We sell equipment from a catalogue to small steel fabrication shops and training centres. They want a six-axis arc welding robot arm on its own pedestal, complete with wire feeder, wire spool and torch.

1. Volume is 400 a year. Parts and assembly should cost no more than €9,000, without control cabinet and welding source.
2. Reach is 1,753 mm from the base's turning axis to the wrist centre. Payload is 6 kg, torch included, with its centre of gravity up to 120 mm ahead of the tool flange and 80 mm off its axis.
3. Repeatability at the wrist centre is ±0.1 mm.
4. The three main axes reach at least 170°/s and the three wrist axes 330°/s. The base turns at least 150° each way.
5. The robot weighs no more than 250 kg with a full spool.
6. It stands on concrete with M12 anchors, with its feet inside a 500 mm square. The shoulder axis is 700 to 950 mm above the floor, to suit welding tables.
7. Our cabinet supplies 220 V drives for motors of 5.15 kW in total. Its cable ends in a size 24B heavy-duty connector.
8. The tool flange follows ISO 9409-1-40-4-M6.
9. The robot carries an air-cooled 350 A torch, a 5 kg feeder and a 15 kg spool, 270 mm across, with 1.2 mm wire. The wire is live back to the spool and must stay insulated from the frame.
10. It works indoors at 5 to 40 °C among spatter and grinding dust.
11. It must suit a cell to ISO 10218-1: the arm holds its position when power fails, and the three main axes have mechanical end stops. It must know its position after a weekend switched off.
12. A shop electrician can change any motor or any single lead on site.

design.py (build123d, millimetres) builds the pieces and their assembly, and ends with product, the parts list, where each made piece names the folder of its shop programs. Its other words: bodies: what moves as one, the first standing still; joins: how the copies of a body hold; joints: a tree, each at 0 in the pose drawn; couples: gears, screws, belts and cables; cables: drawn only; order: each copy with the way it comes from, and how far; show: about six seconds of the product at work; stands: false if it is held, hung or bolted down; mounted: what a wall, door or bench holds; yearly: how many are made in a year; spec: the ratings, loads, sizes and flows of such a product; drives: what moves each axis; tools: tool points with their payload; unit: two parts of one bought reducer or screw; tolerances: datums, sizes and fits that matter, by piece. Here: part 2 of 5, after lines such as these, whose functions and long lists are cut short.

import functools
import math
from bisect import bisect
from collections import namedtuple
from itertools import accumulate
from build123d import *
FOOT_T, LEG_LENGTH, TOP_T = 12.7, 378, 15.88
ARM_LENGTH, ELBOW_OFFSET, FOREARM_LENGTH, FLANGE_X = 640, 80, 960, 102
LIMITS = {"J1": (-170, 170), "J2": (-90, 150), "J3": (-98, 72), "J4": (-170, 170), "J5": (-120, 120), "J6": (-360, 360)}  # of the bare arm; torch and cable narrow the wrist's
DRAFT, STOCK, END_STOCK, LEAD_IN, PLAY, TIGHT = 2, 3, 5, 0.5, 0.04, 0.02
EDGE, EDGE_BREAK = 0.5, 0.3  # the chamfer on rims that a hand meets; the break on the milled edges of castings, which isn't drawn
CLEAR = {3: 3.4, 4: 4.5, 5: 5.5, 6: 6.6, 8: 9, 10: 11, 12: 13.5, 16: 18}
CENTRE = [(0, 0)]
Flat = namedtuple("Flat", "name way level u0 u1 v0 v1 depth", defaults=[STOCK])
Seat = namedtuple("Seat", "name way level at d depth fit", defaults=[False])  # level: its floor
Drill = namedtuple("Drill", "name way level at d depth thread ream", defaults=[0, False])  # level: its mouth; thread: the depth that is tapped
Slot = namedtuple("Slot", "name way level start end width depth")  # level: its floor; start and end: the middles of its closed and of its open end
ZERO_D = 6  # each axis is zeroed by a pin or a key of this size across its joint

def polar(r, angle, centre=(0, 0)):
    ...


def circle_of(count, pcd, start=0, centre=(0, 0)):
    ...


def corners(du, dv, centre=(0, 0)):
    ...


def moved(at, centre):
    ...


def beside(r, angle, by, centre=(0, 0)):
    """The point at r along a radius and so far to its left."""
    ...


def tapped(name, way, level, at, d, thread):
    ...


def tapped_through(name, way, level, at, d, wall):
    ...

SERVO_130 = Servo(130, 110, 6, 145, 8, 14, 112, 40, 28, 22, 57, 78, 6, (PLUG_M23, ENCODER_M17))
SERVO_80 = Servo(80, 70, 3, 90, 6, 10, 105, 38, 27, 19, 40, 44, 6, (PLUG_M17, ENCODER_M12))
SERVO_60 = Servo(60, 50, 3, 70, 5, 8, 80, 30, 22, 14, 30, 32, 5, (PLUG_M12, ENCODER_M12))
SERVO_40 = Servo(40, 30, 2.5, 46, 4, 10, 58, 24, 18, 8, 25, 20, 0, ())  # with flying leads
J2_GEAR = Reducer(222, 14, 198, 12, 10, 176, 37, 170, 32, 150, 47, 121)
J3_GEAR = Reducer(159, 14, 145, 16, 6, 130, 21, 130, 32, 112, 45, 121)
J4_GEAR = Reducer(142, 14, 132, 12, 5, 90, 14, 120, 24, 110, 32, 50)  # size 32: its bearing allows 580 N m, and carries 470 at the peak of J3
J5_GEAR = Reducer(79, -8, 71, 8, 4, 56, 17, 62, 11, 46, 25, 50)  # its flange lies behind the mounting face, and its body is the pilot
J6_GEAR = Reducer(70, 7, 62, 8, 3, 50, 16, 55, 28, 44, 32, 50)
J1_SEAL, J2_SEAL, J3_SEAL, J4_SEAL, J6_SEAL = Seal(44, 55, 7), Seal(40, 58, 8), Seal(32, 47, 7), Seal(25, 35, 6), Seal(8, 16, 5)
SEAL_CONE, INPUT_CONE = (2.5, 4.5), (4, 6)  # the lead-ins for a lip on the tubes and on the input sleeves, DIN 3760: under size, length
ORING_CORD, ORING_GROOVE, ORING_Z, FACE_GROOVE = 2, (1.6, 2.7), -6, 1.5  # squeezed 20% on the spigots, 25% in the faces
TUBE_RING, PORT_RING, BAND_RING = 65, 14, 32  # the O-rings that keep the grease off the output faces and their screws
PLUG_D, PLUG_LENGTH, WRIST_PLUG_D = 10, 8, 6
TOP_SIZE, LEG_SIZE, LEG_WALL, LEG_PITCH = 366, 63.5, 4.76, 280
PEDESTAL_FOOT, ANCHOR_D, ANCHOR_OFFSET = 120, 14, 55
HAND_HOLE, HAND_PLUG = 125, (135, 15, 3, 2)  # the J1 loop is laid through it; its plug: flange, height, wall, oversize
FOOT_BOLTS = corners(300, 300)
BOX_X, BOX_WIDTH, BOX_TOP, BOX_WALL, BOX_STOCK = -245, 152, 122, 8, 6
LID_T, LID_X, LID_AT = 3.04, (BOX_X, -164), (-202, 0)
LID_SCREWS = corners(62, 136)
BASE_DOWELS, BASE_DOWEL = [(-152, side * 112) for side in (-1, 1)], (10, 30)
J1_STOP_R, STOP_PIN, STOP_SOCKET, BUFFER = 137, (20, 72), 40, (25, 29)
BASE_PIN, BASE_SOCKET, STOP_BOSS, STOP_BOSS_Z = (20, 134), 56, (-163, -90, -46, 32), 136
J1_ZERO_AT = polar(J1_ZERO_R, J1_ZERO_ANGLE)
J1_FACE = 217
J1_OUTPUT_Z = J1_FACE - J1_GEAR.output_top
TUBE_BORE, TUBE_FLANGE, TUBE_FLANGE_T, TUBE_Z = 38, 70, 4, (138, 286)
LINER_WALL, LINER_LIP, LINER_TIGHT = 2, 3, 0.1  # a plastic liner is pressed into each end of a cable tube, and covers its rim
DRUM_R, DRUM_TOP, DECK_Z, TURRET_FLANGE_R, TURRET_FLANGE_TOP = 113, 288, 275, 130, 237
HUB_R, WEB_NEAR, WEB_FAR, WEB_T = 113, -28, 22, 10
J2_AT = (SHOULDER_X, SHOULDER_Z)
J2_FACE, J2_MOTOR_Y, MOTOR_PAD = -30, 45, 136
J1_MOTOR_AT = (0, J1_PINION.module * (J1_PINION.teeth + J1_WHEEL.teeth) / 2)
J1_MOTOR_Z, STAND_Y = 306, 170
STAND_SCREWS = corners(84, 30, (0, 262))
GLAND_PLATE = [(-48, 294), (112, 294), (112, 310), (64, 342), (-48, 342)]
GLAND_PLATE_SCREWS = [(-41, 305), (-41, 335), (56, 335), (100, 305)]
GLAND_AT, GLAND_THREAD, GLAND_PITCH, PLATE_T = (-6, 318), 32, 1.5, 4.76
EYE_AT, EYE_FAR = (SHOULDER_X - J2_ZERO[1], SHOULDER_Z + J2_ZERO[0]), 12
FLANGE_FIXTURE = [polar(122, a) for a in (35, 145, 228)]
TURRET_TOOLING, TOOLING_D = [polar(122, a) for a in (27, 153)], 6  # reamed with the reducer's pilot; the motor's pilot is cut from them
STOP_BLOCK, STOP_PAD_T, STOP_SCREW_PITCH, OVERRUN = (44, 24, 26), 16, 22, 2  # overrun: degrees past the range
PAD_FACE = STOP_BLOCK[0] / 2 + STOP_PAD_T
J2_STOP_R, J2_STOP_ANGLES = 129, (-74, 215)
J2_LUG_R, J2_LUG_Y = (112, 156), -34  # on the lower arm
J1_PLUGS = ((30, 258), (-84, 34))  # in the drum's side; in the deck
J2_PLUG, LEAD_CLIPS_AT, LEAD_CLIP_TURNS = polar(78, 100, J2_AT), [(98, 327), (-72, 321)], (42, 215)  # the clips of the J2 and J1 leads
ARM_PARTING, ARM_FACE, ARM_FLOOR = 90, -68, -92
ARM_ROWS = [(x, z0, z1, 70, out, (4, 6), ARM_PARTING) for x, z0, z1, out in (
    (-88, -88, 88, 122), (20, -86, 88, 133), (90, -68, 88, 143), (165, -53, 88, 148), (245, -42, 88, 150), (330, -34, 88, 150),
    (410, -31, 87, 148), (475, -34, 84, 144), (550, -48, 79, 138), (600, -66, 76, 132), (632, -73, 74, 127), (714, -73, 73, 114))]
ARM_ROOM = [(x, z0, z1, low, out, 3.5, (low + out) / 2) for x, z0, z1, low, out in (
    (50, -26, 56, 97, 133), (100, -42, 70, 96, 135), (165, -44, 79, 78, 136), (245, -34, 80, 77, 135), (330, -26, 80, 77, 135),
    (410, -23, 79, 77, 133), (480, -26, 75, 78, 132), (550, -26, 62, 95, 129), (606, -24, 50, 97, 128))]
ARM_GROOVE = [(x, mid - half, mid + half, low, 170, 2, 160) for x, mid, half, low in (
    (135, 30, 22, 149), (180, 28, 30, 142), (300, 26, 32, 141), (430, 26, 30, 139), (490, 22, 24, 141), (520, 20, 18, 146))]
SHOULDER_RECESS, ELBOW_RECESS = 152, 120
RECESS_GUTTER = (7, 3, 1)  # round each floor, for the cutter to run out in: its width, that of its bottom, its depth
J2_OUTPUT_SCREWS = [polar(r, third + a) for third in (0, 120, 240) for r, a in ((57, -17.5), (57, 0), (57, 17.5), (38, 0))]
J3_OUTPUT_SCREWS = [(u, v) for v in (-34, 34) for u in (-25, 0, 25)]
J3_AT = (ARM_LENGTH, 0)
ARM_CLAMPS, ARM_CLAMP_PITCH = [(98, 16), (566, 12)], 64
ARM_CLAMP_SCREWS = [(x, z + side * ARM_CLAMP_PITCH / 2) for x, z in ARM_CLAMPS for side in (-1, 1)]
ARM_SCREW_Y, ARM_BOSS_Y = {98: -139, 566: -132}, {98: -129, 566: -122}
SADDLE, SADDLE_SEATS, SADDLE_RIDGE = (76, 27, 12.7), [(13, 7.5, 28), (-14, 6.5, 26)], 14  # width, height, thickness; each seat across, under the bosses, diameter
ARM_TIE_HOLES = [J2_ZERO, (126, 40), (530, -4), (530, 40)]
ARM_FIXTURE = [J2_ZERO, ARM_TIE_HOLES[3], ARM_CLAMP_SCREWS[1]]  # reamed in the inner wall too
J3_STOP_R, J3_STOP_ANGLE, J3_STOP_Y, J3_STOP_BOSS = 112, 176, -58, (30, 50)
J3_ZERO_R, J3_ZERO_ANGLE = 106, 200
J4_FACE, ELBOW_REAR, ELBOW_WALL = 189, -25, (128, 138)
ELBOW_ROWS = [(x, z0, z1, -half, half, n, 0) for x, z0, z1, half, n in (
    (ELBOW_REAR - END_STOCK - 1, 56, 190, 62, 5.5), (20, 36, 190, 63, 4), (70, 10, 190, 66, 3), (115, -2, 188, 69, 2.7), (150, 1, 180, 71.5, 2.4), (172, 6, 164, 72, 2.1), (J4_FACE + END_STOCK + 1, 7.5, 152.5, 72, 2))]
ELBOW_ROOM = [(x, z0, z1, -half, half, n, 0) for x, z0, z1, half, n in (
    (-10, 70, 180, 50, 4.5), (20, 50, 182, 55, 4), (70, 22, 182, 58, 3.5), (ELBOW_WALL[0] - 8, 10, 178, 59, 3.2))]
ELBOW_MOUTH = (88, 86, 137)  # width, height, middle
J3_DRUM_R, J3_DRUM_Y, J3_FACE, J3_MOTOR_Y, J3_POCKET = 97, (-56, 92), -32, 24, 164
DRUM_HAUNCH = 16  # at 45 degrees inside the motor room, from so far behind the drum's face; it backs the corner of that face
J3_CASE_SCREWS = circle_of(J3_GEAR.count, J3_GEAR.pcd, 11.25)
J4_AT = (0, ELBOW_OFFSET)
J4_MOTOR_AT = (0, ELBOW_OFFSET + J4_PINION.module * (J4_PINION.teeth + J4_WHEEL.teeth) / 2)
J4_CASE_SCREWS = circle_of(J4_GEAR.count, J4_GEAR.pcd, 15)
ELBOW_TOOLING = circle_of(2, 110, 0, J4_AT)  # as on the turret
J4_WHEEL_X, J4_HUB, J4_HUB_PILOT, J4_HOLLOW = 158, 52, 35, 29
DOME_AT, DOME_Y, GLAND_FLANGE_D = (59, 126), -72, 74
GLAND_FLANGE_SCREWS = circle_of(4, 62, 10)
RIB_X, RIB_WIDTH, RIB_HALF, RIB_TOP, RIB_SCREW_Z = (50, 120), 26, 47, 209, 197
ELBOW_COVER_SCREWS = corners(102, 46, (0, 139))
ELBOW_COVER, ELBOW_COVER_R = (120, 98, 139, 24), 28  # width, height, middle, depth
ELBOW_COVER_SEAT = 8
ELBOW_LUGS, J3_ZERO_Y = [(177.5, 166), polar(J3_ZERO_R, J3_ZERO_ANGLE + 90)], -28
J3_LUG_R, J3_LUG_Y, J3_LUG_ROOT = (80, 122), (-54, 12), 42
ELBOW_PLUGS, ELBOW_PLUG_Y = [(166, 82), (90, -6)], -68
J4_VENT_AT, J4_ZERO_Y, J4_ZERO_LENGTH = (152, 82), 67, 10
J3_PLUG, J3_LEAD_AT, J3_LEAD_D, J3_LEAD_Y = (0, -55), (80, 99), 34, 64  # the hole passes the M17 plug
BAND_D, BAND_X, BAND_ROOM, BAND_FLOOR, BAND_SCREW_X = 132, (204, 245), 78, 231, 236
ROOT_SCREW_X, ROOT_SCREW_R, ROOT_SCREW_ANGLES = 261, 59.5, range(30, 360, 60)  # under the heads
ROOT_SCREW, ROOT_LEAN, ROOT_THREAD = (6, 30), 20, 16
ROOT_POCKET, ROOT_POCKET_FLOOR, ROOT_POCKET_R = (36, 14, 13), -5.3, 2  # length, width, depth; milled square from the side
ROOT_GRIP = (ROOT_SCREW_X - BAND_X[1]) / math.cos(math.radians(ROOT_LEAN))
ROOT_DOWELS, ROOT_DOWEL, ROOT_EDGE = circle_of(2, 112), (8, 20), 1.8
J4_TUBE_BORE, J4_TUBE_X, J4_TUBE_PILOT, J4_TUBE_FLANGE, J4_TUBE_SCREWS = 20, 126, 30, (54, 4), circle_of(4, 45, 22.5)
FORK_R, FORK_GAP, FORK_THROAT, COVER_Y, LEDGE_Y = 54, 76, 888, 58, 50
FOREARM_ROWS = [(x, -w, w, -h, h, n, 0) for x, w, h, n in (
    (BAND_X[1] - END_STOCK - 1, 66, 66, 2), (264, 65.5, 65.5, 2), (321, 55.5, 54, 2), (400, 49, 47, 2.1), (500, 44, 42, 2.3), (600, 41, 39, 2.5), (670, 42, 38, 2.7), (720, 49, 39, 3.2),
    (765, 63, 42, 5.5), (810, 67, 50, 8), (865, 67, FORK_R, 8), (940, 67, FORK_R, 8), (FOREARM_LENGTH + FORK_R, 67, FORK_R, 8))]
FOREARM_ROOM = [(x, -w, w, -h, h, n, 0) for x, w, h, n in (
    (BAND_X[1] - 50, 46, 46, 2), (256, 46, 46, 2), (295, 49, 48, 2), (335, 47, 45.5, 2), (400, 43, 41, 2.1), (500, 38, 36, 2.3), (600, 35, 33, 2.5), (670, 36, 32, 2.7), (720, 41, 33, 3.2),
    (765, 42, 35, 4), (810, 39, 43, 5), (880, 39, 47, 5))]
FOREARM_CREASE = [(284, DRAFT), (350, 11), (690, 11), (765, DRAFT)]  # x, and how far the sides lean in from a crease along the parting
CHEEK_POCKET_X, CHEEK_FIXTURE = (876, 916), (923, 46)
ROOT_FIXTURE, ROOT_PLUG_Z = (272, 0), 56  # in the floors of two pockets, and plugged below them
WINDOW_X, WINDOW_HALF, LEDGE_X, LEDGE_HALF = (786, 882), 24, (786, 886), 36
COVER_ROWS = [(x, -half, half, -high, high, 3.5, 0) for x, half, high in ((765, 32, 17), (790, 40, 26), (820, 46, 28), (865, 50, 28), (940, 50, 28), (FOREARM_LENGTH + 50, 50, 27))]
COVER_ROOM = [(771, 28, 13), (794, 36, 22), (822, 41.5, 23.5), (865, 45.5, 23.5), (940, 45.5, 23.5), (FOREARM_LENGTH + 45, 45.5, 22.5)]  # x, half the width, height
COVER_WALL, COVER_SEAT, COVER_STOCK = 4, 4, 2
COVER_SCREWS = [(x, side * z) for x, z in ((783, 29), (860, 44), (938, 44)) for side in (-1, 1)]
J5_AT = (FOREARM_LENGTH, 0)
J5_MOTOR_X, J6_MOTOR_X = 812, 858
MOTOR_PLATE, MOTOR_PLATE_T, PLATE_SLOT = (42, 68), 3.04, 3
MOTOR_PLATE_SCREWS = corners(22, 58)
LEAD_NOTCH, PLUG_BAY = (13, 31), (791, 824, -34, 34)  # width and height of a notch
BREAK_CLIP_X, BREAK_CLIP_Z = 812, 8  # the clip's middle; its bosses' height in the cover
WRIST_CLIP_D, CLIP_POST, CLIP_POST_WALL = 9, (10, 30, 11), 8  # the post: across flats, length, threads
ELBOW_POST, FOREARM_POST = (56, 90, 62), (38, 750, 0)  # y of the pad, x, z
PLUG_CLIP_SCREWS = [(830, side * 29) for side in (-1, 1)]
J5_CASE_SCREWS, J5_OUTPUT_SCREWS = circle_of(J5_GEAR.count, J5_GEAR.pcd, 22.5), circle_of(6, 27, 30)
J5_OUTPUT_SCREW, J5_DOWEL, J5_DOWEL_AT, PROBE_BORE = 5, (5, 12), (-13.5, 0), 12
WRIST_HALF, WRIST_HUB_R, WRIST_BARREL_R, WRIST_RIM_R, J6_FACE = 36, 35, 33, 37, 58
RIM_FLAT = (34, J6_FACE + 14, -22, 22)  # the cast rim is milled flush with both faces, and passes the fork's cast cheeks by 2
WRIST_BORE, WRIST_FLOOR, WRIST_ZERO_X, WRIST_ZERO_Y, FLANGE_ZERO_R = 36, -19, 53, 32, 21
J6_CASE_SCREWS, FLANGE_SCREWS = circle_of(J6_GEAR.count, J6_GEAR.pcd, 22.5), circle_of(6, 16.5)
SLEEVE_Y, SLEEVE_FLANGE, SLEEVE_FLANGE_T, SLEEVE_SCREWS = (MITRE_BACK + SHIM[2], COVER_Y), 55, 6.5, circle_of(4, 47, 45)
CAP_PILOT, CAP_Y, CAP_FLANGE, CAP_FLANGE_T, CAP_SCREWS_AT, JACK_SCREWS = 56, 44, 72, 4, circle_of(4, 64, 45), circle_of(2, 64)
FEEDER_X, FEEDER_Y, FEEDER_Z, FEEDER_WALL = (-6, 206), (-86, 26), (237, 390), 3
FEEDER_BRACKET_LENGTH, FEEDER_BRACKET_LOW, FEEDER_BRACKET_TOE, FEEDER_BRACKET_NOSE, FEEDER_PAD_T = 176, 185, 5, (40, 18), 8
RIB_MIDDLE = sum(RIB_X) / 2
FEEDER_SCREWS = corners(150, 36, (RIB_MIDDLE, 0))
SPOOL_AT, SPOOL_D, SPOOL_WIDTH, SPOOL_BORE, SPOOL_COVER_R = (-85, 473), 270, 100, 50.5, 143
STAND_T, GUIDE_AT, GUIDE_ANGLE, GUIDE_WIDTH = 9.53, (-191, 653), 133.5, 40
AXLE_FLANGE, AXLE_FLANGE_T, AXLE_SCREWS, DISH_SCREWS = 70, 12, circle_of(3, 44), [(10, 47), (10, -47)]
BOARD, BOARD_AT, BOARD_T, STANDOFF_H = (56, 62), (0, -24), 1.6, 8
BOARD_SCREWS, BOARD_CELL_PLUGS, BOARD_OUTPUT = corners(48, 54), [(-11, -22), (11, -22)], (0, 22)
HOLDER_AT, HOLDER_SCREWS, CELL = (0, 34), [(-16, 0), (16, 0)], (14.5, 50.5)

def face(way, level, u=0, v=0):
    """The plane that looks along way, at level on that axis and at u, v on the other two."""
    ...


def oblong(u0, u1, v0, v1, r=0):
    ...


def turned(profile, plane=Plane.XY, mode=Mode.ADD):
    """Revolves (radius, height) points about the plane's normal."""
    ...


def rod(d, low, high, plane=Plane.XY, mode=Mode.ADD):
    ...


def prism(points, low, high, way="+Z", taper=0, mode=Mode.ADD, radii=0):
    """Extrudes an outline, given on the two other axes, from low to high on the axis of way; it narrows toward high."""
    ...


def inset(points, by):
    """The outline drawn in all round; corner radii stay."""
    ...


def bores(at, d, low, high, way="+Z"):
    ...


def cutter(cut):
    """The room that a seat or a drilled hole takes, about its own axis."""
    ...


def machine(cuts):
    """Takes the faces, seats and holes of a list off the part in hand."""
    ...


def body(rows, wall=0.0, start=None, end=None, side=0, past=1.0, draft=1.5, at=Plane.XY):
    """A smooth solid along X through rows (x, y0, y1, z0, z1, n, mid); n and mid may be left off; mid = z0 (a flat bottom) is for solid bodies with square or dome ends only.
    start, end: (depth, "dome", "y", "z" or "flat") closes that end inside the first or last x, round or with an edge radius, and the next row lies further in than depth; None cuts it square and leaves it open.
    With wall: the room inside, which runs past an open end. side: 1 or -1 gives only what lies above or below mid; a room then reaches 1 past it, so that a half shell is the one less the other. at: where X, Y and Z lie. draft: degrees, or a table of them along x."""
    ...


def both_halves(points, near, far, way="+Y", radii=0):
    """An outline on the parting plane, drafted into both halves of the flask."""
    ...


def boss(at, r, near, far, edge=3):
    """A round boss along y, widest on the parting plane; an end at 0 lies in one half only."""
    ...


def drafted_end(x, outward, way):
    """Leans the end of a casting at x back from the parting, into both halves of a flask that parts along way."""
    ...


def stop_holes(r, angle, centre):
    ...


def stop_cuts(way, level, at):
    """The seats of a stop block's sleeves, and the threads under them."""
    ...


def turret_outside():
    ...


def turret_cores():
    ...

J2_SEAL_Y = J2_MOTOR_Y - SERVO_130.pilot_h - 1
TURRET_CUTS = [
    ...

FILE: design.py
    Drill("J2 zero", "-Y", WEB_NEAR + 2, [EYE_AT], ZERO_D, 42, ream=True),
    Drill("J1 zero", "+Z", TURRET_FLANGE_TOP + 1, [J1_ZERO_AT], ZERO_D, TURRET_FLANGE_TOP - J1_FACE + 9, ream=True),
    Drill("fixture holes", "+Z", TURRET_FLANGE_TOP + 1, FLANGE_FIXTURE, 6.6, TURRET_FLANGE_TOP - J1_FACE + 9),
    Flat("J2 motor face", "+Y", J2_MOTOR_Y, J2_AT[0] - 74, J2_AT[0] + 78, J2_AT[1] - 78, J2_AT[1] + 78),
    Flat("spool stand face", "+Y", STAND_Y, -84, 84, 222, 322),
    Seat("pilot of the J2 motor", "+Y", J2_SEAL_Y, [J2_AT], SERVO_130.pilot, J2_MOTOR_Y - J2_SEAL_Y, fit=True),
    Seat("seal of the J2 input", "+Y", J2_SEAL_Y - J2_SEAL.width, [J2_AT], J2_SEAL.outside, J2_SEAL.width, fit=True),
    tapped("J2 motor screws", "+Y", J2_MOTOR_Y, circle_of(4, SERVO_130.pcd, 45, J2_AT), 8, 18.5),
    tapped_through("J2 grease vent", "+Y", WEB_FAR + 2, [J2_PLUG], PLUG_D, 14),
    Seat("pad of the J2 lead clip", "+Y", WEB_FAR, LEAD_CLIPS_AT[:1], 30, 2),
    tapped("lead clip screws", "+Y", WEB_FAR, LEAD_CLIPS_AT, 6, 12),
    tapped("spool stand screws", "+Y", STAND_Y, STAND_SCREWS, 10, 18.5),
    Flat("J1 motor face", "+Z", J1_MOTOR_Z, -71, 71, 33, 182, 8),
    Seat("pilot of the J1 motor", "+Z", J1_MOTOR_Z - SERVO_130.pilot_h - 1, [J1_MOTOR_AT], SERVO_130.pilot, SERVO_130.pilot_h + 1, fit=True),
    tapped("J1 motor screws", "+Z", J1_MOTOR_Z, circle_of(4, SERVO_130.pcd, 45, J1_MOTOR_AT), 8, 18.5),
    Seat("grease vent seat", "+Z", DRUM_TOP - 4, [J1_PLUGS[1]], 20, 5),
    tapped_through("J1 grease vent", "+Z", DRUM_TOP - 4, [J1_PLUGS[1]], PLUG_D, 12),
]


def make_turret():
    with BuildPart() as turret:
        add(turret_outside())
        add(turret_cores(), mode=Mode.SUBTRACT)
        machine(TURRET_CUTS)
    return turret.part


J3_ZERO_AT = polar(J3_ZERO_R, J3_ZERO_ANGLE, J3_AT)
J2_LUG_ANGLES = [angle + limit + side * OVERRUN - 90 for angle, limit, side in zip(J2_STOP_ANGLES, LIMITS["J2"][::-1], (1, -1))]  # forward, backward
J2_LUG = [beside(r, angle, side * (PAD_FACE - 1.5)) for angle, side in zip(J2_LUG_ANGLES, (1, -1)) for r in J2_LUG_R[::side]]


@functools.cache
def lower_arm_outside():
    with BuildPart() as arm:
        add(body(ARM_ROWS, start=(88, "z"), end=(73, "z"), draft=DRAFT, at=Plane.XZ))
        add(body(ARM_GROOVE, at=Plane.XZ), mode=Mode.SUBTRACT)
        for at, r, top in (((0, 0), 84, ARM_FACE), (J3_AT, 68, ARM_FACE), (J3_ZERO_AT, 8, J3_STOP_Y)):
            turned([(0, -ARM_PARTING - 2), (r + 1, -ARM_PARTING - 2), (r, top + STOCK), (0, top + STOCK)], face("+Y", 0, *at))
        prism(J2_LUG, -ARM_PARTING, J2_LUG_Y, "+Y", DRAFT, radii=3)
        wide, long = J3_STOP_BOSS
        pad = [beside(J3_STOP_R + 1 + u, J3_STOP_ANGLE, v, J3_AT) for u, v in corners(wide, long)]
        prism(pad, -ARM_PARTING, J3_STOP_Y + STOCK, "+Y", DRAFT, radii=4)
    return arm.part


@functools.cache
def lower_arm_core():
    wide, flat, deep = RECESS_GUTTER
    with BuildPart() as core:
        add(body(ARM_ROOM, at=Plane.XZ))
        for at, d in (((0, 0), SHOULDER_RECESS), (J3_AT, ELBOW_RECESS)):
            turned([(0, ARM_FLOOR - 2), (d / 2 - wide, ARM_FLOOR - 2), (d / 2 - flat, ARM_FLOOR + deep), (d / 2, ARM_FLOOR + deep), (d / 2, -150), (d / 2 - 3, -185), (0, -185)], face("+Y", 0, *at))
        for (x, z), hub in zip(ARM_CLAMPS, (0, ARM_LENGTH)):  # the saddles slide in from the recesses
            toward, half = math.copysign(1, hub - x), SADDLE[0] / 2 + 3
            prism(oblong(*sorted((x - 12 * toward, hub - 12 * toward)), z - half, z + half, 5), ARM_BOSS_Y[x] - 1.5, ARM_BOSS_Y[x] + SADDLE[1] + 1.5, "+Y")
        for x, z in ARM_CLAMP_SCREWS:
            turned([(0, ARM_BOSS_Y[x]), (6.5, ARM_BOSS_Y[x]), (10, -145), (0, -145)], face("+Y", 0, x, z), Mode.SUBTRACT)
    return core.part


ARM_OUTPUT_Y = J2_FACE - J2_GEAR.output_top
LOWER_ARM_CUTS = [
    Seat("J2 hub face", "+Y", ARM_FACE, CENTRE, 176, STOCK),
    Seat("seat of the J3 stop block", "+Y", J3_STOP_Y, [polar(J3_STOP_R, J3_STOP_ANGLE + 7, J3_AT)], 96, STOCK),
    Seat("J3 hub face", "+Y", ARM_FACE, [J3_AT], 144, STOCK),
    Seat("pilot of the J2 output", "+Y", ARM_OUTPUT_Y, CENTRE, J2_GEAR.output, ARM_FACE - ARM_OUTPUT_Y, fit=True),
    Seat("pilot of the J3 output", "+Y", ARM_OUTPUT_Y, [J3_AT], J3_GEAR.output, ARM_FACE - ARM_OUTPUT_Y, fit=True),
    Drill("J2 output screws", "+Y", ARM_OUTPUT_Y, J2_OUTPUT_SCREWS, CLEAR[10], 18),
    Drill("J3 output screws", "+Y", ARM_OUTPUT_Y, moved(J3_OUTPUT_SCREWS, J3_AT), CLEAR[12], 18),
    Seat("seats of the O-rings", "+Y", ARM_OUTPUT_Y - FACE_GROOVE, [(0, 0), J3_AT], PORT_RING + 2 * ORING_CORD, FACE_GROOVE),
    tapped_through("grease inlets", "+Y", ARM_OUTPUT_Y, [(0, 0), J3_AT], PLUG_D, 17),
    *stop_cuts("+Y", J3_STOP_Y, stop_holes(J3_STOP_R, J3_STOP_ANGLE, J3_AT)),
    Drill("J3 zero", "+Y", J3_STOP_Y, [J3_ZERO_AT], ZERO_D, 14, ream=True),
    Seat("floor of the shoulder recess", "-Y", ARM_FLOOR, CENTRE, SHOULDER_RECESS - 6, 2),
    Seat("floor of the elbow recess", "-Y", ARM_FLOOR, [J3_AT], ELBOW_RECESS - 6, 2),
    *[Seat("seats of the clamp screws", "-Y", y, [p for p in ARM_CLAMP_SCREWS if p[0] == x], 13, 10) for x, y in ARM_SCREW_Y.items()],
    *[Drill("cable clamp holes", "-Y", y, [p for p in ARM_CLAMP_SCREWS if p[0] == x], CLEAR[6], ARM_BOSS_Y[x] - y + 2) for x, y in ARM_SCREW_Y.items()],
    Drill("cable tie holes", "-Y", -148, ARM_TIE_HOLES, 6, 24),
    Drill("fixture holes and J2 zero", "+Y", -70, ARM_FIXTURE, ZERO_D, 30, ream=True),
]


def make_lower_arm():
    with BuildPart() as arm:
        add(lower_arm_outside())
        add(lower_arm_core(), mode=Mode.SUBTRACT)
        machine(LOWER_ARM_CUTS)
    return arm.part


@functools.cache
def elbow_outside():
    near, far = J3_DRUM_Y
    with BuildPart() as elbow:
        add(body(ELBOW_ROWS, draft=DRAFT, at=Plane.XZ))
        drafted_end(ELBOW_REAR - END_STOCK, -1, "Y")
        drafted_end(J4_FACE + END_STOCK, 1, "Y")
        boss((0, 0), J3_DRUM_R + 1, near - STOCK, far, 4)
        turned([(0, DOME_Y - 2), (40, DOME_Y - 2, 12), (56, -56, 20), (61, -20), (0, -20)], face("+Y", 0, *DOME_AT))
        for x in RIB_X:
            both_halves(oblong(x - RIB_WIDTH / 2, x + RIB_WIDTH / 2, 150, RIB_TOP + 1, 6), -RIB_HALF - STOCK, RIB_HALF + STOCK)
        for limit, side in zip(LIMITS["J3"], (-1, 1)):
            angle, pad = J3_STOP_ANGLE + 90 + limit + side * OVERRUN, PAD_FACE - 1.5
            lug = [beside(r, angle, side * by) for r, by in ((J3_LUG_R[0], pad), (J3_LUG_R[1], pad), (J3_LUG_R[1], pad + 17), (J3_LUG_R[0] - 24, pad + J3_LUG_ROOT))]
            both_halves(lug, *J3_LUG_Y, radii=3)
        both_halves([(160, 130, 5), (J4_FACE - 1, 130, 5), (J4_FACE - 1, 177, 11), (160, 177, 11)], -9, 9)
        boss(ELBOW_LUGS[1], 12, J3_ZERO_Y, 9)
    return elbow.part


def post_pad(y, x, z):
    """Takes the pad of a clip's post off the core in hand."""
    turned([(0, y), (8, y), (14, y + 10), (0, y + 10)], face("+Y", 0, x, z), Mode.SUBTRACT)


def post_cuts(y, x, z, skin):
    """The hole and the seat of a post's screw, in a wall whose outside lies at skin."""
    level = y + CLIP_POST_WALL
    return [Seat("seat of the post screw", "+Y", level, [(x, z)], 12, skin - level), Drill("post screw", "+Y", level, [(x, z)], CLEAR[6], CLIP_POST_WALL + 2)]


@functools.cache
def elbow_cores():
    (width, height, middle), (back, front) = ELBOW_MOUTH, ELBOW_WALL
    with BuildPart() as room:
        add(body(ELBOW_ROOM, at=Plane.XZ))
        prism(oblong(-width / 2, width / 2, middle - height / 2, middle + height / 2, 12), ELBOW_REAR - 45, 5, "+X")
        drum, toe = J3_DRUM_R - 4, J3_DRUM_Y[0] + DRUM_HAUNCH
        turned([(0, toe - 30), (drum + 30, toe - 30), (drum, toe), (drum, 80), (0, 80)], face("+Y", 0), Mode.SUBTRACT)
        post_pad(*ELBOW_POST)
        rod(SERVO_60.pilot - 8, back - 12, front + 2, face("+X", 0, *J4_MOTOR_AT))
        rod(SERVO_60.pilot + 5, front + 2, J4_WHEEL_X + 5, face("+X", 0, *J4_MOTOR_AT))
        rod(J4_GEAR.spigot - 2 * STOCK, front + 2, J4_FACE + 45, face("+X", 0, *J4_AT))
    with BuildPart() as gear_room:
        r, spigot = J3_POCKET / 2 - STOCK, J3_GEAR.spigot / 2 - STOCK
        turned([(0, -100), (r - 2, -100), (r, -56), (r, J3_FACE - STOCK), (spigot, J3_FACE - STOCK), (spigot, -11), (0, -11)], face("+Y", 0))
    with BuildPart() as motor_room:
        turned([(0, J3_MOTOR_Y + STOCK), (J3_DRUM_R - 14, J3_MOTOR_Y + STOCK, 8), (J3_DRUM_R - 11, J3_DRUM_Y[1]), (J3_DRUM_R - 13, J3_DRUM_Y[1] + 40), (0, J3_DRUM_Y[1] + 40)], face("+Y", 0))
    return room.part, gear_room.part, motor_room.part

J3_SEAL_Y = J3_MOTOR_Y - SERVO_80.pilot_h - 1
RIB_SCREWS = [(x, RIB_SCREW_Z) for x in RIB_X]
ELBOW_CUTS = [
    Seat("drum face", "-Y", J3_DRUM_Y[0], CENTRE, 2 * J3_DRUM_R + 2, 19),
    Seat("room of the J3 flange", "-Y", J3_FACE, CENTRE, J3_POCKET, J3_FACE - J3_DRUM_Y[0]),
    Seat("pilot of the J3 reducer", "-Y", J3_FACE + J3_GEAR.spigot_length + 3, CENTRE, J3_GEAR.spigot, J3_GEAR.spigot_length + 3, fit=True),
    Seat("way of the J3 input", "-Y", J3_SEAL_Y - J3_SEAL.width + 1, CENTRE, J3_SEAL.bore + 8, J3_SEAL_Y - J3_SEAL.width + 1 - J3_FACE - J3_GEAR.spigot_length - 3, fit=True),
    Seat("gland face", "-Y", DOME_Y, [DOME_AT], 96, 2),
    Seat("cable way", "-Y", -44, [DOME_AT], 44, -44 - DOME_Y),
    Drill("fixture hole", "-Y", -9, ELBOW_LUGS[:1], 6.6, 19),
    Drill("J3 zero", "-Y", J3_ZERO_Y, ELBOW_LUGS[1:], ZERO_D, 11 - J3_ZERO_Y, ream=True),
    *[Flat("ends of the ribs", "+Z", FEEDER_BRACKET_LOW - 2, 20, 150, *sorted((side * RIB_HALF, side * (RIB_HALF + 24))), 28) for side in (-1, 1)],
    Seat("J4 grease port seat", "-Y", ELBOW_PLUG_Y, ELBOW_PLUGS[:1], 15, 6),
    tapped_through("J4 grease port", "-Y", ELBOW_PLUG_Y, ELBOW_PLUGS[:1], PLUG_D, 27),
    tapped("blanked hole", "-Y", J3_DRUM_Y[0], ELBOW_PLUGS[1:], 6, 12),
    tapped("J3 case screws", "-Y", J3_FACE, J3_CASE_SCREWS, 6, 18),
    tapped("gland flange screws", "-Y", DOME_Y, moved(GLAND_FLANGE_SCREWS, DOME_AT), 5, 9),
    *[Drill("feeder screws", way, side * RIB_HALF, RIB_SCREWS, 8, RIB_HALF + 1, 18) for way, side in (("-Y", -1), ("+Y", 1))],
    Seat("J3 motor face", "+Y", J3_MOTOR_Y, CENTRE, 140, STOCK),
    Seat("pilot of the J3 motor", "+Y", J3_SEAL_Y, CENTRE, SERVO_80.pilot, J3_MOTOR_Y - J3_SEAL_Y, fit=True),
    Seat("seal of the J3 input", "+Y", J3_SEAL_Y - J3_SEAL.width, CENTRE, J3_SEAL.outside, J3_SEAL.width, fit=True),
    Seat("seat of the J3 lead gland", "+Y", J3_LEAD_Y, [J3_LEAD_AT], J3_LEAD_D + 10, 5),
    *post_cuts(*ELBOW_POST, 69),
    Seat("way of the J3 leads", "+Y", 50, [J3_LEAD_AT], J3_LEAD_D, J3_LEAD_Y - 50),
    tapped("J3 motor screws", "+Y", J3_MOTOR_Y, circle_of(4, SERVO_80.pcd, 45), 6, 17),
    tapped_through("J3 grease vent", "+Y", J3_MOTOR_Y, [J3_PLUG], PLUG_D, 32),
    Seat("J4 grease vent seat", "+Y", -ELBOW_PLUG_Y, [J4_VENT_AT], 15, 7),
    tapped_through("J4 grease vent", "+Y", -ELBOW_PLUG_Y, [J4_VENT_AT], PLUG_D, 27),
    Slot("J4 zero", "+Y", J4_ZERO_Y, (J4_FACE - J4_ZERO_LENGTH, ELBOW_OFFSET), (J4_FACE + END_STOCK + 4, ELBOW_OFFSET), ZERO_D, 6),
    Seat("J4 face", "+X", J4_FACE, [J4_AT], 154, END_STOCK),
    Seat("pilot of the J4 reducer", "+X", J4_FACE - J4_GEAR.spigot_length - 2, [J4_AT], J4_GEAR.spigot, J4_GEAR.spigot_length + 2, fit=True),
    Seat("face round the seal", "+X", ELBOW_WALL[1], [J4_AT], 52, 2),
    Seat("seal of the cable tube", "+X", ELBOW_WALL[1] - J4_SEAL.width, [J4_AT], J4_SEAL.outside, J4_SEAL.width, fit=True),
    Seat("way of the cable tube", "+X", ELBOW_WALL[0] - 10, [J4_AT], J4_HOLLOW, ELBOW_WALL[1] - J4_SEAL.width - ELBOW_WALL[0] + 10),
    tapped("J4 case screws", "+X", J4_FACE, moved(J4_CASE_SCREWS, J4_AT), J4_GEAR.screw, 13),
    Drill("tooling holes", "+X", J4_FACE, ELBOW_TOOLING, TOOLING_D, 10, ream=True),
    Flat("cover face", "-X", ELBOW_REAR, -74, 74, 89, 200, 20),
    Flat("J4 motor face", "-X", ELBOW_WALL[0], -32, 32, J4_MOTOR_AT[1] - 31.5, J4_MOTOR_AT[1] + 31.5, 8),
    Seat("pilot of the J4 motor", "-X", ELBOW_WALL[1] + 3, [J4_MOTOR_AT], SERVO_60.pilot, ELBOW_WALL[1] + 3 - ELBOW_WALL[0], fit=True),
    tapped_through("J4 motor screws", "-X", ELBOW_WALL[0], circle_of(4, SERVO_60.pcd, 45, J4_MOTOR_AT), 5, 12),
    tapped("cover screws", "-X", ELBOW_REAR, ELBOW_COVER_SCREWS, 5, 10),
]


def make_elbow():
    with BuildPart() as elbow:
        add(elbow_outside())
        add(elbow_cores(), mode=Mode.SUBTRACT)
        machine(ELBOW_CUTS)
    return elbow.part


@functools.cache
def forearm_outside():
    gap = oblong(FORK_THROAT, FOREARM_LENGTH + 100, -FORK_GAP / 2, FORK_GAP / 2, 12)
    with BuildPart() as forearm:
        add(body(FOREARM_ROWS, end=(FORK_R, "y"), draft=FOREARM_CREASE))
        drafted_end(BAND_X[1] - END_STOCK, -1, "Z")
        edge, run = BAND_D / 2 - ROOT_EDGE, 2 * ROOT_EDGE
        turned([(edge, BAND_X[1] - 2 * END_STOCK), (edge, BAND_X[1] - 0.5), (edge + run, BAND_X[1] + run), (edge + run, BAND_X[1] - 2 * END_STOCK)], face("+X", 0), Mode.SUBTRACT)
        with BuildPart(mode=Mode.SUBTRACT):
            for side in (1, -1):
                prism(gap, 0, side * 70, taper=-1.2)
    return forearm.part


@functools.cache
def forearm_cores():
    with BuildPart() as core:
        add(body(FOREARM_ROOM, draft=FOREARM_CREASE))
        prism(oblong(*WINDOW_X, -WINDOW_HALF, WINDOW_HALF, 4), -100, 100, "+Y")
        for side in (-1, 1):
            prism(oblong(*CHEEK_POCKET_X, -LEDGE_HALF + 3, LEDGE_HALF - 3, 8), side * (LEDGE_Y - 4), side * (COVER_Y + 0.3), "+Y")
        for side, x in ((-1, J5_MOTOR_X), (-1, J6_MOTOR_X), (1, J6_MOTOR_X)):
            prism(oblong(x - LEAD_NOTCH[0] / 2, x + LEAD_NOTCH[0] / 2, 16, LEAD_NOTCH[1], 4), side * 26, side * 100, "+Y")
        prism(oblong(*PLUG_BAY, 5), 26, 100, "+Y")
        post_pad(*FOREARM_POST)
    with BuildPart() as cheek_bores:
        near, far = J5_GEAR.body / 2 - STOCK, CAP_PILOT / 2 - STOCK
        turned([(0, -92), (near, -90), (near, -34), (far, -28), (far, 90), (0, 92)], face("+Y", 0, *J5_AT))
    return core.part, cheek_bores.part


ROOT_POCKETS = [Rot(angle - 90, 0, 0) * Pos(ROOT_SCREW_X, 0, ROOT_SCREW_R) * Rot(0, -ROOT_LEAN, 0) for angle in ROOT_SCREW_ANGLES]  # x along the driver, z outward
ROOT_SEATS = [pocket * Rot(0, 90, 0) for pocket in ROOT_POCKETS]
ROOT_HOLE = Drill("root screws", "+Z", 0, CENTRE, CLEAR[ROOT_SCREW[0]], ROOT_GRIP + 3)
ROOT_TAP = tapped("root screws", "+Z", 2 - ROOT_GRIP, CENTRE, ROOT_SCREW[0], ROOT_THREAD + 2)


def drill_along(frames, cut):
    """Takes a hole on the z axis of each frame off the part in hand."""
    tool = cutter(cut)
    with Locations(*[frame * Pos(0, 0, cut.level) for frame in frames]):
        add(tool, mode=Mode.SUBTRACT)


FOREARM_CUTS = [
    *[Flat("cover face", way, side * COVER_Y, 735, FOREARM_LENGTH + 66, -66, 66, 9) for way, side in (("-Y", -1), ("+Y", 1))],
    *[Flat("ledge of the motor plate", way, side * LEDGE_Y, *LEDGE_X, -LEDGE_HALF, LEDGE_HALF, COVER_Y - LEDGE_Y) for way, side in (("-Y", -1), ("+Y", 1))],
    Seat("room of the J5 flange", "-Y", -LEDGE_Y, [J5_AT], J5_GEAR.rim + 1, COVER_Y - LEDGE_Y),
    Seat("pilot of the J5 reducer", "-Y", -WRIST_HALF, [J5_AT], J5_GEAR.body, LEDGE_Y - WRIST_HALF, fit=True),
    Seat("room of the cap's flange", "+Y", COVER_Y - CAP_FLANGE_T, [J5_AT], CAP_FLANGE + 1, CAP_FLANGE_T),
    Seat("pilot of the bearing cap", "+Y", WRIST_HALF, [J5_AT], CAP_PILOT, COVER_Y - CAP_FLANGE_T - WRIST_HALF, fit=True),
    tapped_through("cap screws", "+Y", COVER_Y - CAP_FLANGE_T, moved(CAP_SCREWS_AT, J5_AT), 4, 17),
    tapped_through("plug clip screws", "+Y", LEDGE_Y, PLUG_CLIP_SCREWS, 4, 16),
    *post_cuts(*FOREARM_POST, COVER_Y + 1),
    Slot("J5 zero", "+Y", FORK_GAP / 2 - 0.5, (FOREARM_LENGTH + WRIST_ZERO_X, 0), (FOREARM_LENGTH + FORK_R + 5, 0), ZERO_D, COVER_Y - FORK_GAP / 2 + 0.5),
    tapped_through("J5 case screws", "-Y", -LEDGE_Y, moved(J5_CASE_SCREWS, J5_AT), 4, 12),
    tapped_through("J5 plate screws", "-Y", -LEDGE_Y, moved(MOTOR_PLATE_SCREWS, (J5_MOTOR_X, 0)), 4, 16),
    tapped_through("J6 plate screws", "+Y", LEDGE_Y, moved(MOTOR_PLATE_SCREWS, (J6_MOTOR_X, 0)), 4, 16),
    *[tapped("cover screws", way, side * COVER_Y, COVER_SCREWS, 4, 10.5) for way, side in (("-Y", -1), ("+Y", 1))],
    *[Drill("fixture hole", way, side * FORK_R, [CHEEK_FIXTURE], 6, FORK_R + 1) for way, side in (("+Z", 1), ("-Z", -1))],
    *[tapped_through("fixture holes in the root", way, side * BAND_D / 2, [ROOT_FIXTURE], 6, 20) for way, side in (("+Z", 1), ("-Z", -1))],
    Seat("root face", "-X", BAND_X[1], CENTRE, 146, END_STOCK),
    Drill("dowels", "-X", BAND_X[1], ROOT_DOWELS, ROOT_DOWEL[0] + TIGHT, ROOT_DOWEL[1] / 2 + 3, ream=True),
]


def make_forearm():
    length, width, depth = ROOT_POCKET
    with BuildPart() as forearm:
        add(forearm_outside())
        add(forearm_cores(), mode=Mode.SUBTRACT)
        machine(FOREARM_CUTS)
        pocket = prism(oblong(0, length, -width / 2, width / 2, ROOT_POCKET_R), ROOT_POCKET_FLOOR, ROOT_POCKET_FLOOR + depth, mode=Mode.PRIVATE)
        with Locations(*ROOT_POCKETS):
            add(pocket, mode=Mode.SUBTRACT)
        drill_along(ROOT_SEATS, ROOT_HOLE)
    return forearm.part


@functools.cache
def wrist_body_outside():
    end, top = WRIST_HALF + 2, J6_FACE + 2
    with BuildPart() as wrist:
        turned([(0, -end - 3), (WRIST_HUB_R, -end, 3), (WRIST_HUB_R, end, 3), (0, end + 3)], face("+Y", 0))
        turned([(0, 0), (WRIST_BARREL_R - 2, 0), (WRIST_BARREL_R, 40, 10), (WRIST_RIM_R, 47, 3), (WRIST_RIM_R, top), (0, top + 3)], face("+X", 0))
    return wrist.part


@functools.cache
def wrist_body_core():
    r = WRIST_BORE / 2 - STOCK
    with BuildPart() as core:
        turned([(0, WRIST_FLOOR + 2), (r, WRIST_FLOOR + 2, 3), (r, WRIST_HALF + 30), (0, WRIST_HALF + 32)], face("+Y", 0))
        turned([(0, 0), (r - 1, 0), (r - 1, 43), (J6_GEAR.spigot / 2 - STOCK, 43), (J6_GEAR.spigot / 2 - STOCK, J6_FACE + 30), (0, J6_FACE + 32)], face("+X", 0))
    return core.part


J5_OUTPUT_Y = J5_GEAR.output_top - LEDGE_Y
WRIST_BODY_CUTS = [
    Seat("far face", "+Y", WRIST_HALF, CENTRE, 2 * WRIST_HUB_R + 4, 5),
    Flat("far flat of the rim", "+Y", WRIST_HALF, *RIM_FLAT),
    Seat("seat of the O-ring", "+Y", WRIST_HALF - FACE_GROOVE, CENTRE, WRIST_BORE + 2 * ORING_GROOVE[1], FACE_GROOVE),
    Seat("pilot of the bevel sleeve", "+Y", WRIST_FLOOR, CENTRE, WRIST_BORE, WRIST_HALF - FACE_GROOVE - WRIST_FLOOR, fit=True),
    Drill("probing bore", "+Y", WRIST_FLOOR, CENTRE, PROBE_BORE, WRIST_FLOOR - J5_OUTPUT_Y + 2, ream=True),
    Slot("J5 and J6 zero", "+Y", WRIST_ZERO_Y, (WRIST_ZERO_X - 1, 0), (J6_FACE + 7, 0), ZERO_D, WRIST_RIM_R - WRIST_ZERO_Y),
    tapped("sleeve screws", "+Y", WRIST_HALF, SLEEVE_SCREWS, 3, 8),
    Seat("near face", "-Y", -WRIST_HALF, CENTRE, 2 * WRIST_HUB_R + 4, 5),
    Flat("near flat of the rim", "-Y", -WRIST_HALF, *RIM_FLAT),
    Seat("pilot of the J5 output", "-Y", J5_OUTPUT_Y, CENTRE, J5_GEAR.output, WRIST_HALF + J5_OUTPUT_Y, fit=True),
    Seat("seat of the output's O-ring", "-Y", J5_OUTPUT_Y + FACE_GROOVE, CENTRE, PORT_RING + 2 * ORING_CORD, FACE_GROOVE),
    Drill("J5 output screws", "-Y", J5_OUTPUT_Y, J5_OUTPUT_SCREWS, CLEAR[J5_OUTPUT_SCREW], WRIST_FLOOR - J5_OUTPUT_Y + 1),
    Drill("J5 dowel", "-Y", J5_OUTPUT_Y, [J5_DOWEL_AT], J5_DOWEL[0] - TIGHT, WRIST_FLOOR - J5_OUTPUT_Y + 2, ream=True),
    Seat("J6 face", "+X", J6_FACE, CENTRE, 2 * WRIST_RIM_R + 8, 5),
    Seat("pilot of the J6 reducer", "+X", J6_FACE - J6_GEAR.spigot_length - 1, CENTRE, J6_GEAR.spigot, J6_GEAR.spigot_length + 1, fit=True),
    Seat("way of the mitre gear", "+X", 4, CENTRE, 31, J6_FACE - J6_GEAR.spigot_length - 5),
    tapped("J6 case screws", "+X", J6_FACE, J6_CASE_SCREWS, 3, 10),
    *[Drill("grease ports", way, side * WRIST_HUB_R, CENTRE, WRIST_PLUG_D, 21, 10) for way, side in (("+Z", 1), ("-Z", -1))],
]


def make_wrist_body():
    with BuildPart() as wrist:
        add(wrist_body_outside())
        add(wrist_body_core(), mode=Mode.SUBTRACT)
        machine(WRIST_BODY_CUTS)
    return wrist.part


def screw_notch(at, outward, r, low):
    """Takes away a notch round a screw of a cover, from low upward and open toward the angle outward."""
    notch = prism(oblong(-r, 30, -r, r, r - 0.5), low, 32, taper=-DRAFT, mode=Mode.PRIVATE)
    with Locations(Location(at, outward)):
        add(notch, mode=Mode.SUBTRACT)


@functools.cache
def wrist_cover_outside():
    """Its rim lies on z = 0, with x as on the forearm."""
    with BuildPart() as cover:
        add(body([(*row[:6], -COVER_STOCK) for row in COVER_ROWS], side=1, start=(12, "dome"), end=(50, "z"), draft=3))
        for x, z in COVER_SCREWS:
            screw_notch((x, z), math.copysign(90, z), 5, COVER_SEAT + COVER_STOCK)
    return cover.part


@functools.cache
def wrist_cover_core():
    with BuildPart() as core:
        add(body([(x, -half, half, -high, high, 3.5, -COVER_STOCK - 1) for x, half, high in COVER_ROOM], side=1, start=(12, "dome"), end=(45, "z"), draft=3))
        for x, z in COVER_SCREWS:
            screw_notch((x, z), math.copysign(90, z), 4.5 + COVER_WALL, -4)
        prism(oblong(800, FOREARM_LENGTH + 20, -22, 22, 8), 0, -20, taper=5)
    return core.part


WRIST_COVER_CUTS = [
    Flat("rim", "-Z", 0, 752, FOREARM_LENGTH + 62, -62, 62, COVER_STOCK),
    Seat("screw seats", "+Z", COVER_SEAT, COVER_SCREWS, 9, COVER_STOCK),
    Drill("screws", "+Z", COVER_SEAT, COVER_SCREWS, CLEAR[4], COVER_SEAT + 0.5),
]


def make_wrist_cover():
    with BuildPart() as cover:
        add(wrist_cover_outside())
        add(wrist_cover_core(), mode=Mode.SUBTRACT)
        machine(WRIST_COVER_CUTS)
    return cover.part


ELBOW_COVER_HOLES = moved(ELBOW_COVER_SCREWS, (0, -ELBOW_COVER[2]))
BREAK_CLIP_SCREWS = [(z, BREAK_CLIP_X - x) for x, z in PLUG_CLIP_SCREWS]


@functools.cache
def elbow_cover_outside():
    width, height, _, depth = ELBOW_COVER
    with BuildPart() as cover:
        prism(oblong(-width / 2, width / 2, -height / 2, height / 2, ELBOW_COVER_R), -COVER_STOCK, depth, taper=8)
        fillet(cover.edges().group_by(Axis.Z)[-1], 14)
        for x, y in ELBOW_COVER_HOLES:
            screw_notch((x, y), 180 * (x < 0), 6, ELBOW_COVER_SEAT + COVER_STOCK)
    return cover.part


@functools.cache
def elbow_cover_core():
    width, height, _, depth = ELBOW_COVER
    with BuildPart() as core:
        prism(inset(oblong(-width / 2, width / 2, -height / 2, height / 2, ELBOW_COVER_R - COVER_WALL), COVER_WALL), -COVER_STOCK, depth - COVER_WALL, taper=8)
        fillet(core.edges().group_by(Axis.Z)[-1], 10)
        for x, y in ELBOW_COVER_HOLES:
            screw_notch((x, y), 180 * (x < 0), 5.5 + COVER_WALL, -4)
        for at in BREAK_CLIP_SCREWS:
            turned([(0, BREAK_CLIP_Z - COVER_STOCK), (5, BREAK_CLIP_Z - COVER_STOCK), (6, depth), (0, depth)], face("+Z", 0, *at), Mode.SUBTRACT)
        prism(oblong(-32, 32, -32, 32, 8), 0, -20, taper=5)
    return core.part


ELBOW_COVER_CUTS = [
    Flat("rim", "-Z", 0, -72, 72, -58, 58, COVER_STOCK),
    Seat("bosses of the plug clip", "-Z", BREAK_CLIP_Z, BREAK_CLIP_SCREWS, 14, COVER_STOCK),
    tapped("plug clip screws", "-Z", BREAK_CLIP_Z, BREAK_CLIP_SCREWS, 4, 10),
    Seat("screw seats", "+Z", ELBOW_COVER_SEAT, ELBOW_COVER_HOLES, 11, COVER_STOCK),
    Drill("screws", "+Z", ELBOW_COVER_SEAT, ELBOW_COVER_HOLES, CLEAR[5], ELBOW_COVER_SEAT + 0.5),
]


def make_elbow_cover():
    with BuildPart() as cover:
        add(elbow_cover_outside())
        add(elbow_cover_core(), mode=Mode.SUBTRACT)
        machine(ELBOW_COVER_CUTS)
    return cover.part


# ================================================================ pedestal
def make_pedestal_top():
    with BuildPart() as top:
        prism(oblong(-TOP_SIZE / 2, TOP_SIZE / 2, -TOP_SIZE / 2, TOP_SIZE / 2, 8), -TOP_T, 0)
        bores(CENTRE, HAND_HOLE, -TOP_T, 0)
        chamfer(top.edges().filter_by(Plane.XY), EDGE)
        bores(FOOT_BOLTS, 16, -TOP_T, 0)  # M16
        bores(BASE_DOWELS, BASE_DOWEL[0] - TIGHT, -TOP_T, 0)
    return top.part


def make_pedestal_leg():
    half = LEG_SIZE / 2
    with BuildPart() as leg:
        prism(oblong(-half, half, -half, half, 2 * LEG_WALL), 0, LEG_LENGTH)
        prism(inset(oblong(-half, half, -half, half, LEG_WALL), LEG_WALL), 0, LEG_LENGTH, mode=Mode.SUBTRACT)
    return leg.part


def make_pedestal_foot():
    """Its origin is under the leg's middle."""
    back = -LEG_SIZE / 2 - 12
    with BuildPart() as foot:
        prism(oblong(back, back + PEDESTAL_FOOT, back, back + PEDESTAL_FOOT, 8), 0, FOOT_T)
        bores([(ANCHOR_OFFSET, ANCHOR_OFFSET)], ANCHOR_D, 0, FOOT_T)
        bores(CENTRE, ANCHOR_D, 0, FOOT_T)  # vents the leg
    return foot.part


# ================================================================ cut and bent plates
LID_TAPS = moved(BOARD_SCREWS, BOARD_AT) + moved(HOLDER_SCREWS, HOLDER_AT)


def make_box_lid():
    with BuildPart() as lid:
        prism(oblong(LID_X[0] - LID_AT[0], LID_X[1] - LID_AT[0], -BOX_WIDTH / 2, BOX_WIDTH / 2, 6), 0, LID_T)
        bores(LID_SCREWS, CLEAR[5], 0, LID_T)
        bores(LID_TAPS, 3, 0, LID_T)  # M3
    return lid.part


def make_battery_board():
    with BuildPart() as board:
        prism(oblong(-BOARD[0] / 2, BOARD[0] / 2, -BOARD[1] / 2, BOARD[1] / 2), 0, BOARD_T)
        bores(BOARD_SCREWS, 3.2, 0, BOARD_T)
    return board.part


def make_gland_plate():
    shift = (-GLAND_AT[0], -GLAND_AT[1])
    with BuildPart() as plate:
        prism(moved(GLAND_PLATE, shift), 0, PLATE_T, radii=3)
        bores(moved(GLAND_PLATE_SCREWS, shift), CLEAR[5], 0, PLATE_T)
        bores(CENTRE, GLAND_THREAD + 0.5, 0, PLATE_T)
    return plate.part


def make_gland_flange():
    with BuildPart() as flange:
        rod(GLAND_FLANGE_D, 0, PLATE_T)
        bores(GLAND_FLANGE_SCREWS, CLEAR[5], 0, PLATE_T)
        bores(CENTRE, GLAND_THREAD + 0.5, 0, PLATE_T)
    return flange.part


def make_motor_plate():
    with BuildPart() as plate:
        with BuildSketch():
            RectangleRounded(*MOTOR_PLATE, 3)
            Circle(SERVO_40.pilot / 2 + 0.2, mode=Mode.SUBTRACT)
            with Locations(*circle_of(4, SERVO_40.pcd, 45)):
                Circle(CLEAR[4] / 2, mode=Mode.SUBTRACT)
            with Locations(*MOTOR_PLATE_SCREWS):  # the belt is tensioned in these slots
                SlotCenterToCenter(PLATE_SLOT, CLEAR[4], mode=Mode.SUBTRACT)
        extrude(amount=MOTOR_PLATE_T)
    return plate.part


SADDLE_SCREWS = [(side * ARM_CLAMP_PITCH / 2, SADDLE[2] / 2) for side in (-1, 1)]
SADDLE_CUTS = [tapped("clamp screws", "-Y", 0, SADDLE_SCREWS, 6, 13)]


def make_cable_saddle():
    """Its horns end on y = 0."""
    width, height, thickness = SADDLE
    with BuildPart() as saddle:
        with BuildSketch() as profile:
            Rectangle(width, height, align=(Align.CENTER, Align.MIN))
            for across, under, d in SADDLE_SEATS:
                SlotCenterPoint((across, 0), (across, under), d, mode=Mode.SUBTRACT)
            Rectangle(width / 3, 2 * SADDLE_RIDGE, mode=Mode.SUBTRACT)
            fillet(profile.vertices().group_by(Axis.Y)[-1], 6)
        extrude(amount=thickness)
        machine(SADDLE_CUTS)
    return saddle.part


def make_spool_stand():
    """In the turret's x and z; its arm carries the wire guide."""
    half = GUIDE_WIDTH / 2
    upper, lower = [polar(half, GUIDE_ANGLE + side, GUIDE_AT) for side in (-90, 90)]
    stand = [(-58, 232, 8), (58, 232, 8), (58, 300, 30), (*polar(-270, GUIDE_ANGLE, upper), 60), upper, lower, (*polar(-165, GUIDE_ANGLE, lower), 12), (-124, 488, 30), (-112, 436, 30), (-58, 330, 60)]
    with BuildPart() as plate:
        prism(stand, 0, STAND_T)
        rod(GUIDE_WIDTH, 0, STAND_T, face("+Z", 0, *GUIDE_AT))
        chamfer(plate.edges().filter_by(Plane.XY), EDGE)
        bores(STAND_SCREWS, CLEAR[10], 0, STAND_T)
        bores(moved(AXLE_SCREWS, SPOOL_AT), CLEAR[8], 0, STAND_T)
        bores(moved(DISH_SCREWS, SPOOL_AT), 5, 0, STAND_T)  # M5
        bores([GUIDE_AT], CLEAR[8], 0, STAND_T)
    return plate.part


BRACKET_TOP, BRACKET_BEND_R = FEEDER_Z[0] - FEEDER_PAD_T, 5
BRACKET_HOLES, BRACKET_SLOTS = moved(RIB_SCREWS, (-RIB_MIDDLE, 0)), moved(FEEDER_SCREWS[:2], (-RIB_MIDDLE, 0))


def make_feeder_bracket():
    """An angle on each side of the elbow's ribs; y and z as on the elbow. Its slots take up what the bend strays."""
    outside, half, (run, rise), under = RIB_HALF + PLATE_T, FEEDER_BRACKET_LENGTH / 2, FEEDER_BRACKET_NOSE, BRACKET_TOP - PLATE_T
    with BuildPart() as bracket:
        prism([(FEEDER_BRACKET_TOE, BRACKET_TOP), (outside, BRACKET_TOP, BRACKET_BEND_R + PLATE_T), (outside, FEEDER_BRACKET_LOW), (RIB_HALF, FEEDER_BRACKET_LOW),
               (RIB_HALF, under, BRACKET_BEND_R), (FEEDER_BRACKET_TOE, under)], -half, half, "+X")
        for end in (-1, 1):
            prism([(end * (half - run), FEEDER_BRACKET_LOW), (end * half, FEEDER_BRACKET_LOW), (end * half, FEEDER_BRACKET_LOW + rise)], RIB_HALF, outside, "+Y", mode=Mode.SUBTRACT)
        bores(BRACKET_HOLES, CLEAR[8], RIB_HALF, outside, "+Y")
        with BuildSketch(Plane.XY.offset(under)), Locations(*BRACKET_SLOTS):
            SlotCenterToCenter(PLATE_SLOT, CLEAR[6], rotation=90)
        extrude(amount=PLATE_T, mode=Mode.SUBTRACT)
    return bracket.part


def make_feeder_pad():
    """Insulates the feeder from the arm."""
    with BuildPart() as pad:
        prism(oblong(FEEDER_X[0] + 4, FEEDER_X[1] - 6, FEEDER_Y[0] + 6, FEEDER_Y[1] + 14, 8), 0, FEEDER_PAD_T)
        bores(FEEDER_SCREWS, CLEAR[6], 0, FEEDER_PAD_T)
    return pad.part

# ================================================================ turned pieces: (diameter, height) from the lower end up, outside and inside
def broken(profile, by=LEAD_IN):
    """The profile with a chamfer at each corner that is marked "c"."""
    out = []
    for before, p, after in zip(profile[-1:] + profile[:-1], profile, profile[1:] + profile[:1]):
        out += [tuple(Vector(p[:2]) + (Vector(q[:2]) - Vector(p[:2])).normalized() * by)[:2] for q in (before, after)] if p[2:] == ("c",) else [p[:2]]
    return out


def sleeve(outside, inside):
    """The closed profile of a piece from (diameter, up to) steps, outside and inside; both lists start with the lower end. A third number is the diameter at which a cone begins."""
    def side(steps, sign):
        low, points = steps[0], []
        for k, (d, high, *cone) in enumerate(steps[1:], 1):
            before, after = [steps[i][0] if 0 < i < len(steps) else -sign * math.inf for i in (k - 1, k + 1)]
            if cone:
                points += [(cone[0] / 2, low), (d / 2, high)]
            else:
                after = steps[k + 1][2] if steps[k + 1:] and steps[k + 1][2:] else after
                points += [(d / 2, z, "c") if d and sign * (d - other) > 2 else (d / 2, z) for z, other in ((low, before), (high, after))]
            low = high
        return list(dict.fromkeys(points))
    return broken(side(outside, 1) + side(inside, -1)[::-1])


J1_TUBE_STEPS = ([TUBE_Z[0], (J1_SEAL.bore, J1_OUTPUT_Z - TUBE_FLANGE_T), (TUBE_FLANGE - 0.2, J1_OUTPUT_Z - FACE_GROOVE), (TUBE_RING, J1_OUTPUT_Z - 0.1),
                  (J1_SEAL.bore, TUBE_Z[1] - SEAL_CONE[1]), (J1_SEAL.bore - SEAL_CONE[0], TUBE_Z[1], J1_SEAL.bore)], [TUBE_Z[0], (TUBE_BORE, TUBE_Z[1])])


def make_j1_cable_tube():
    with BuildPart() as tube:
        turned(sleeve(*J1_TUBE_STEPS))
    return tube.part


J4_TUBE_END = BAND_FLOOR + J4_TUBE_FLANGE[1]
J4_TUBE_STEPS = ([J4_TUBE_X, (J4_SEAL.bore, J4_TUBE_X + SEAL_CONE[1], J4_SEAL.bore - SEAL_CONE[0]), (J4_SEAL.bore, BAND_FLOOR - 8), (J4_TUBE_PILOT - PLAY / 2, BAND_FLOOR), (J4_TUBE_FLANGE[0], J4_TUBE_END)],
                 [J4_TUBE_X, (J4_TUBE_BORE, J4_TUBE_END)])
J4_TUBE_CUTS = [Drill("screws", "+Z", J4_TUBE_END, J4_TUBE_SCREWS, CLEAR[4], J4_TUBE_FLANGE[1] + 0.3)]


def make_j4_cable_tube():
    """The shaft of the J4 seal: centred by its pilot and squared by its flange. Its z is the forearm's x."""
    with BuildPart() as tube:
        turned(sleeve(*J4_TUBE_STEPS))
        machine(J4_TUBE_CUTS)
    return tube.part


def liner_steps(tube, length):
    """For half of a steel tube of that bore and length; its collar lies on z = 0, and its mouth flares."""
    bore, low = tube - 2 * LINER_WALL, 0.5 - length / 2
    return [low, (tube + LINER_TIGHT, 0), (tube + 2.5, LINER_LIP)], [low, (bore, -2), (tube, LINER_LIP, bore)]


J1_LINER_STEPS, J4_LINER_STEPS = liner_steps(TUBE_BORE, TUBE_Z[1] - TUBE_Z[0]), liner_steps(J4_TUBE_BORE, J4_TUBE_END - J4_TUBE_X)


def make_j1_liner():
    with BuildPart() as liner:
        turned(sleeve(*J1_LINER_STEPS))
    return liner.part


def make_j4_liner():
    with BuildPart() as liner:
        turned(sleeve(*J4_LINER_STEPS))
    return liner.part


STOP_PIN_STEPS, BASE_PIN_STEPS = [([0, (d - PLAY, length)], [0, (0, length)]) for d, length in (STOP_PIN, BASE_PIN)]


def make_stop_pin():
    with BuildPart() as pin:
        turned(sleeve(*STOP_PIN_STEPS))
    return pin.part


def make_base_stop_pin():
    with BuildPart() as pin:
        turned(sleeve(*BASE_PIN_STEPS))
    return pin.part


def tip_diameter(gear):
    return gear.module * (gear.teeth + 2)
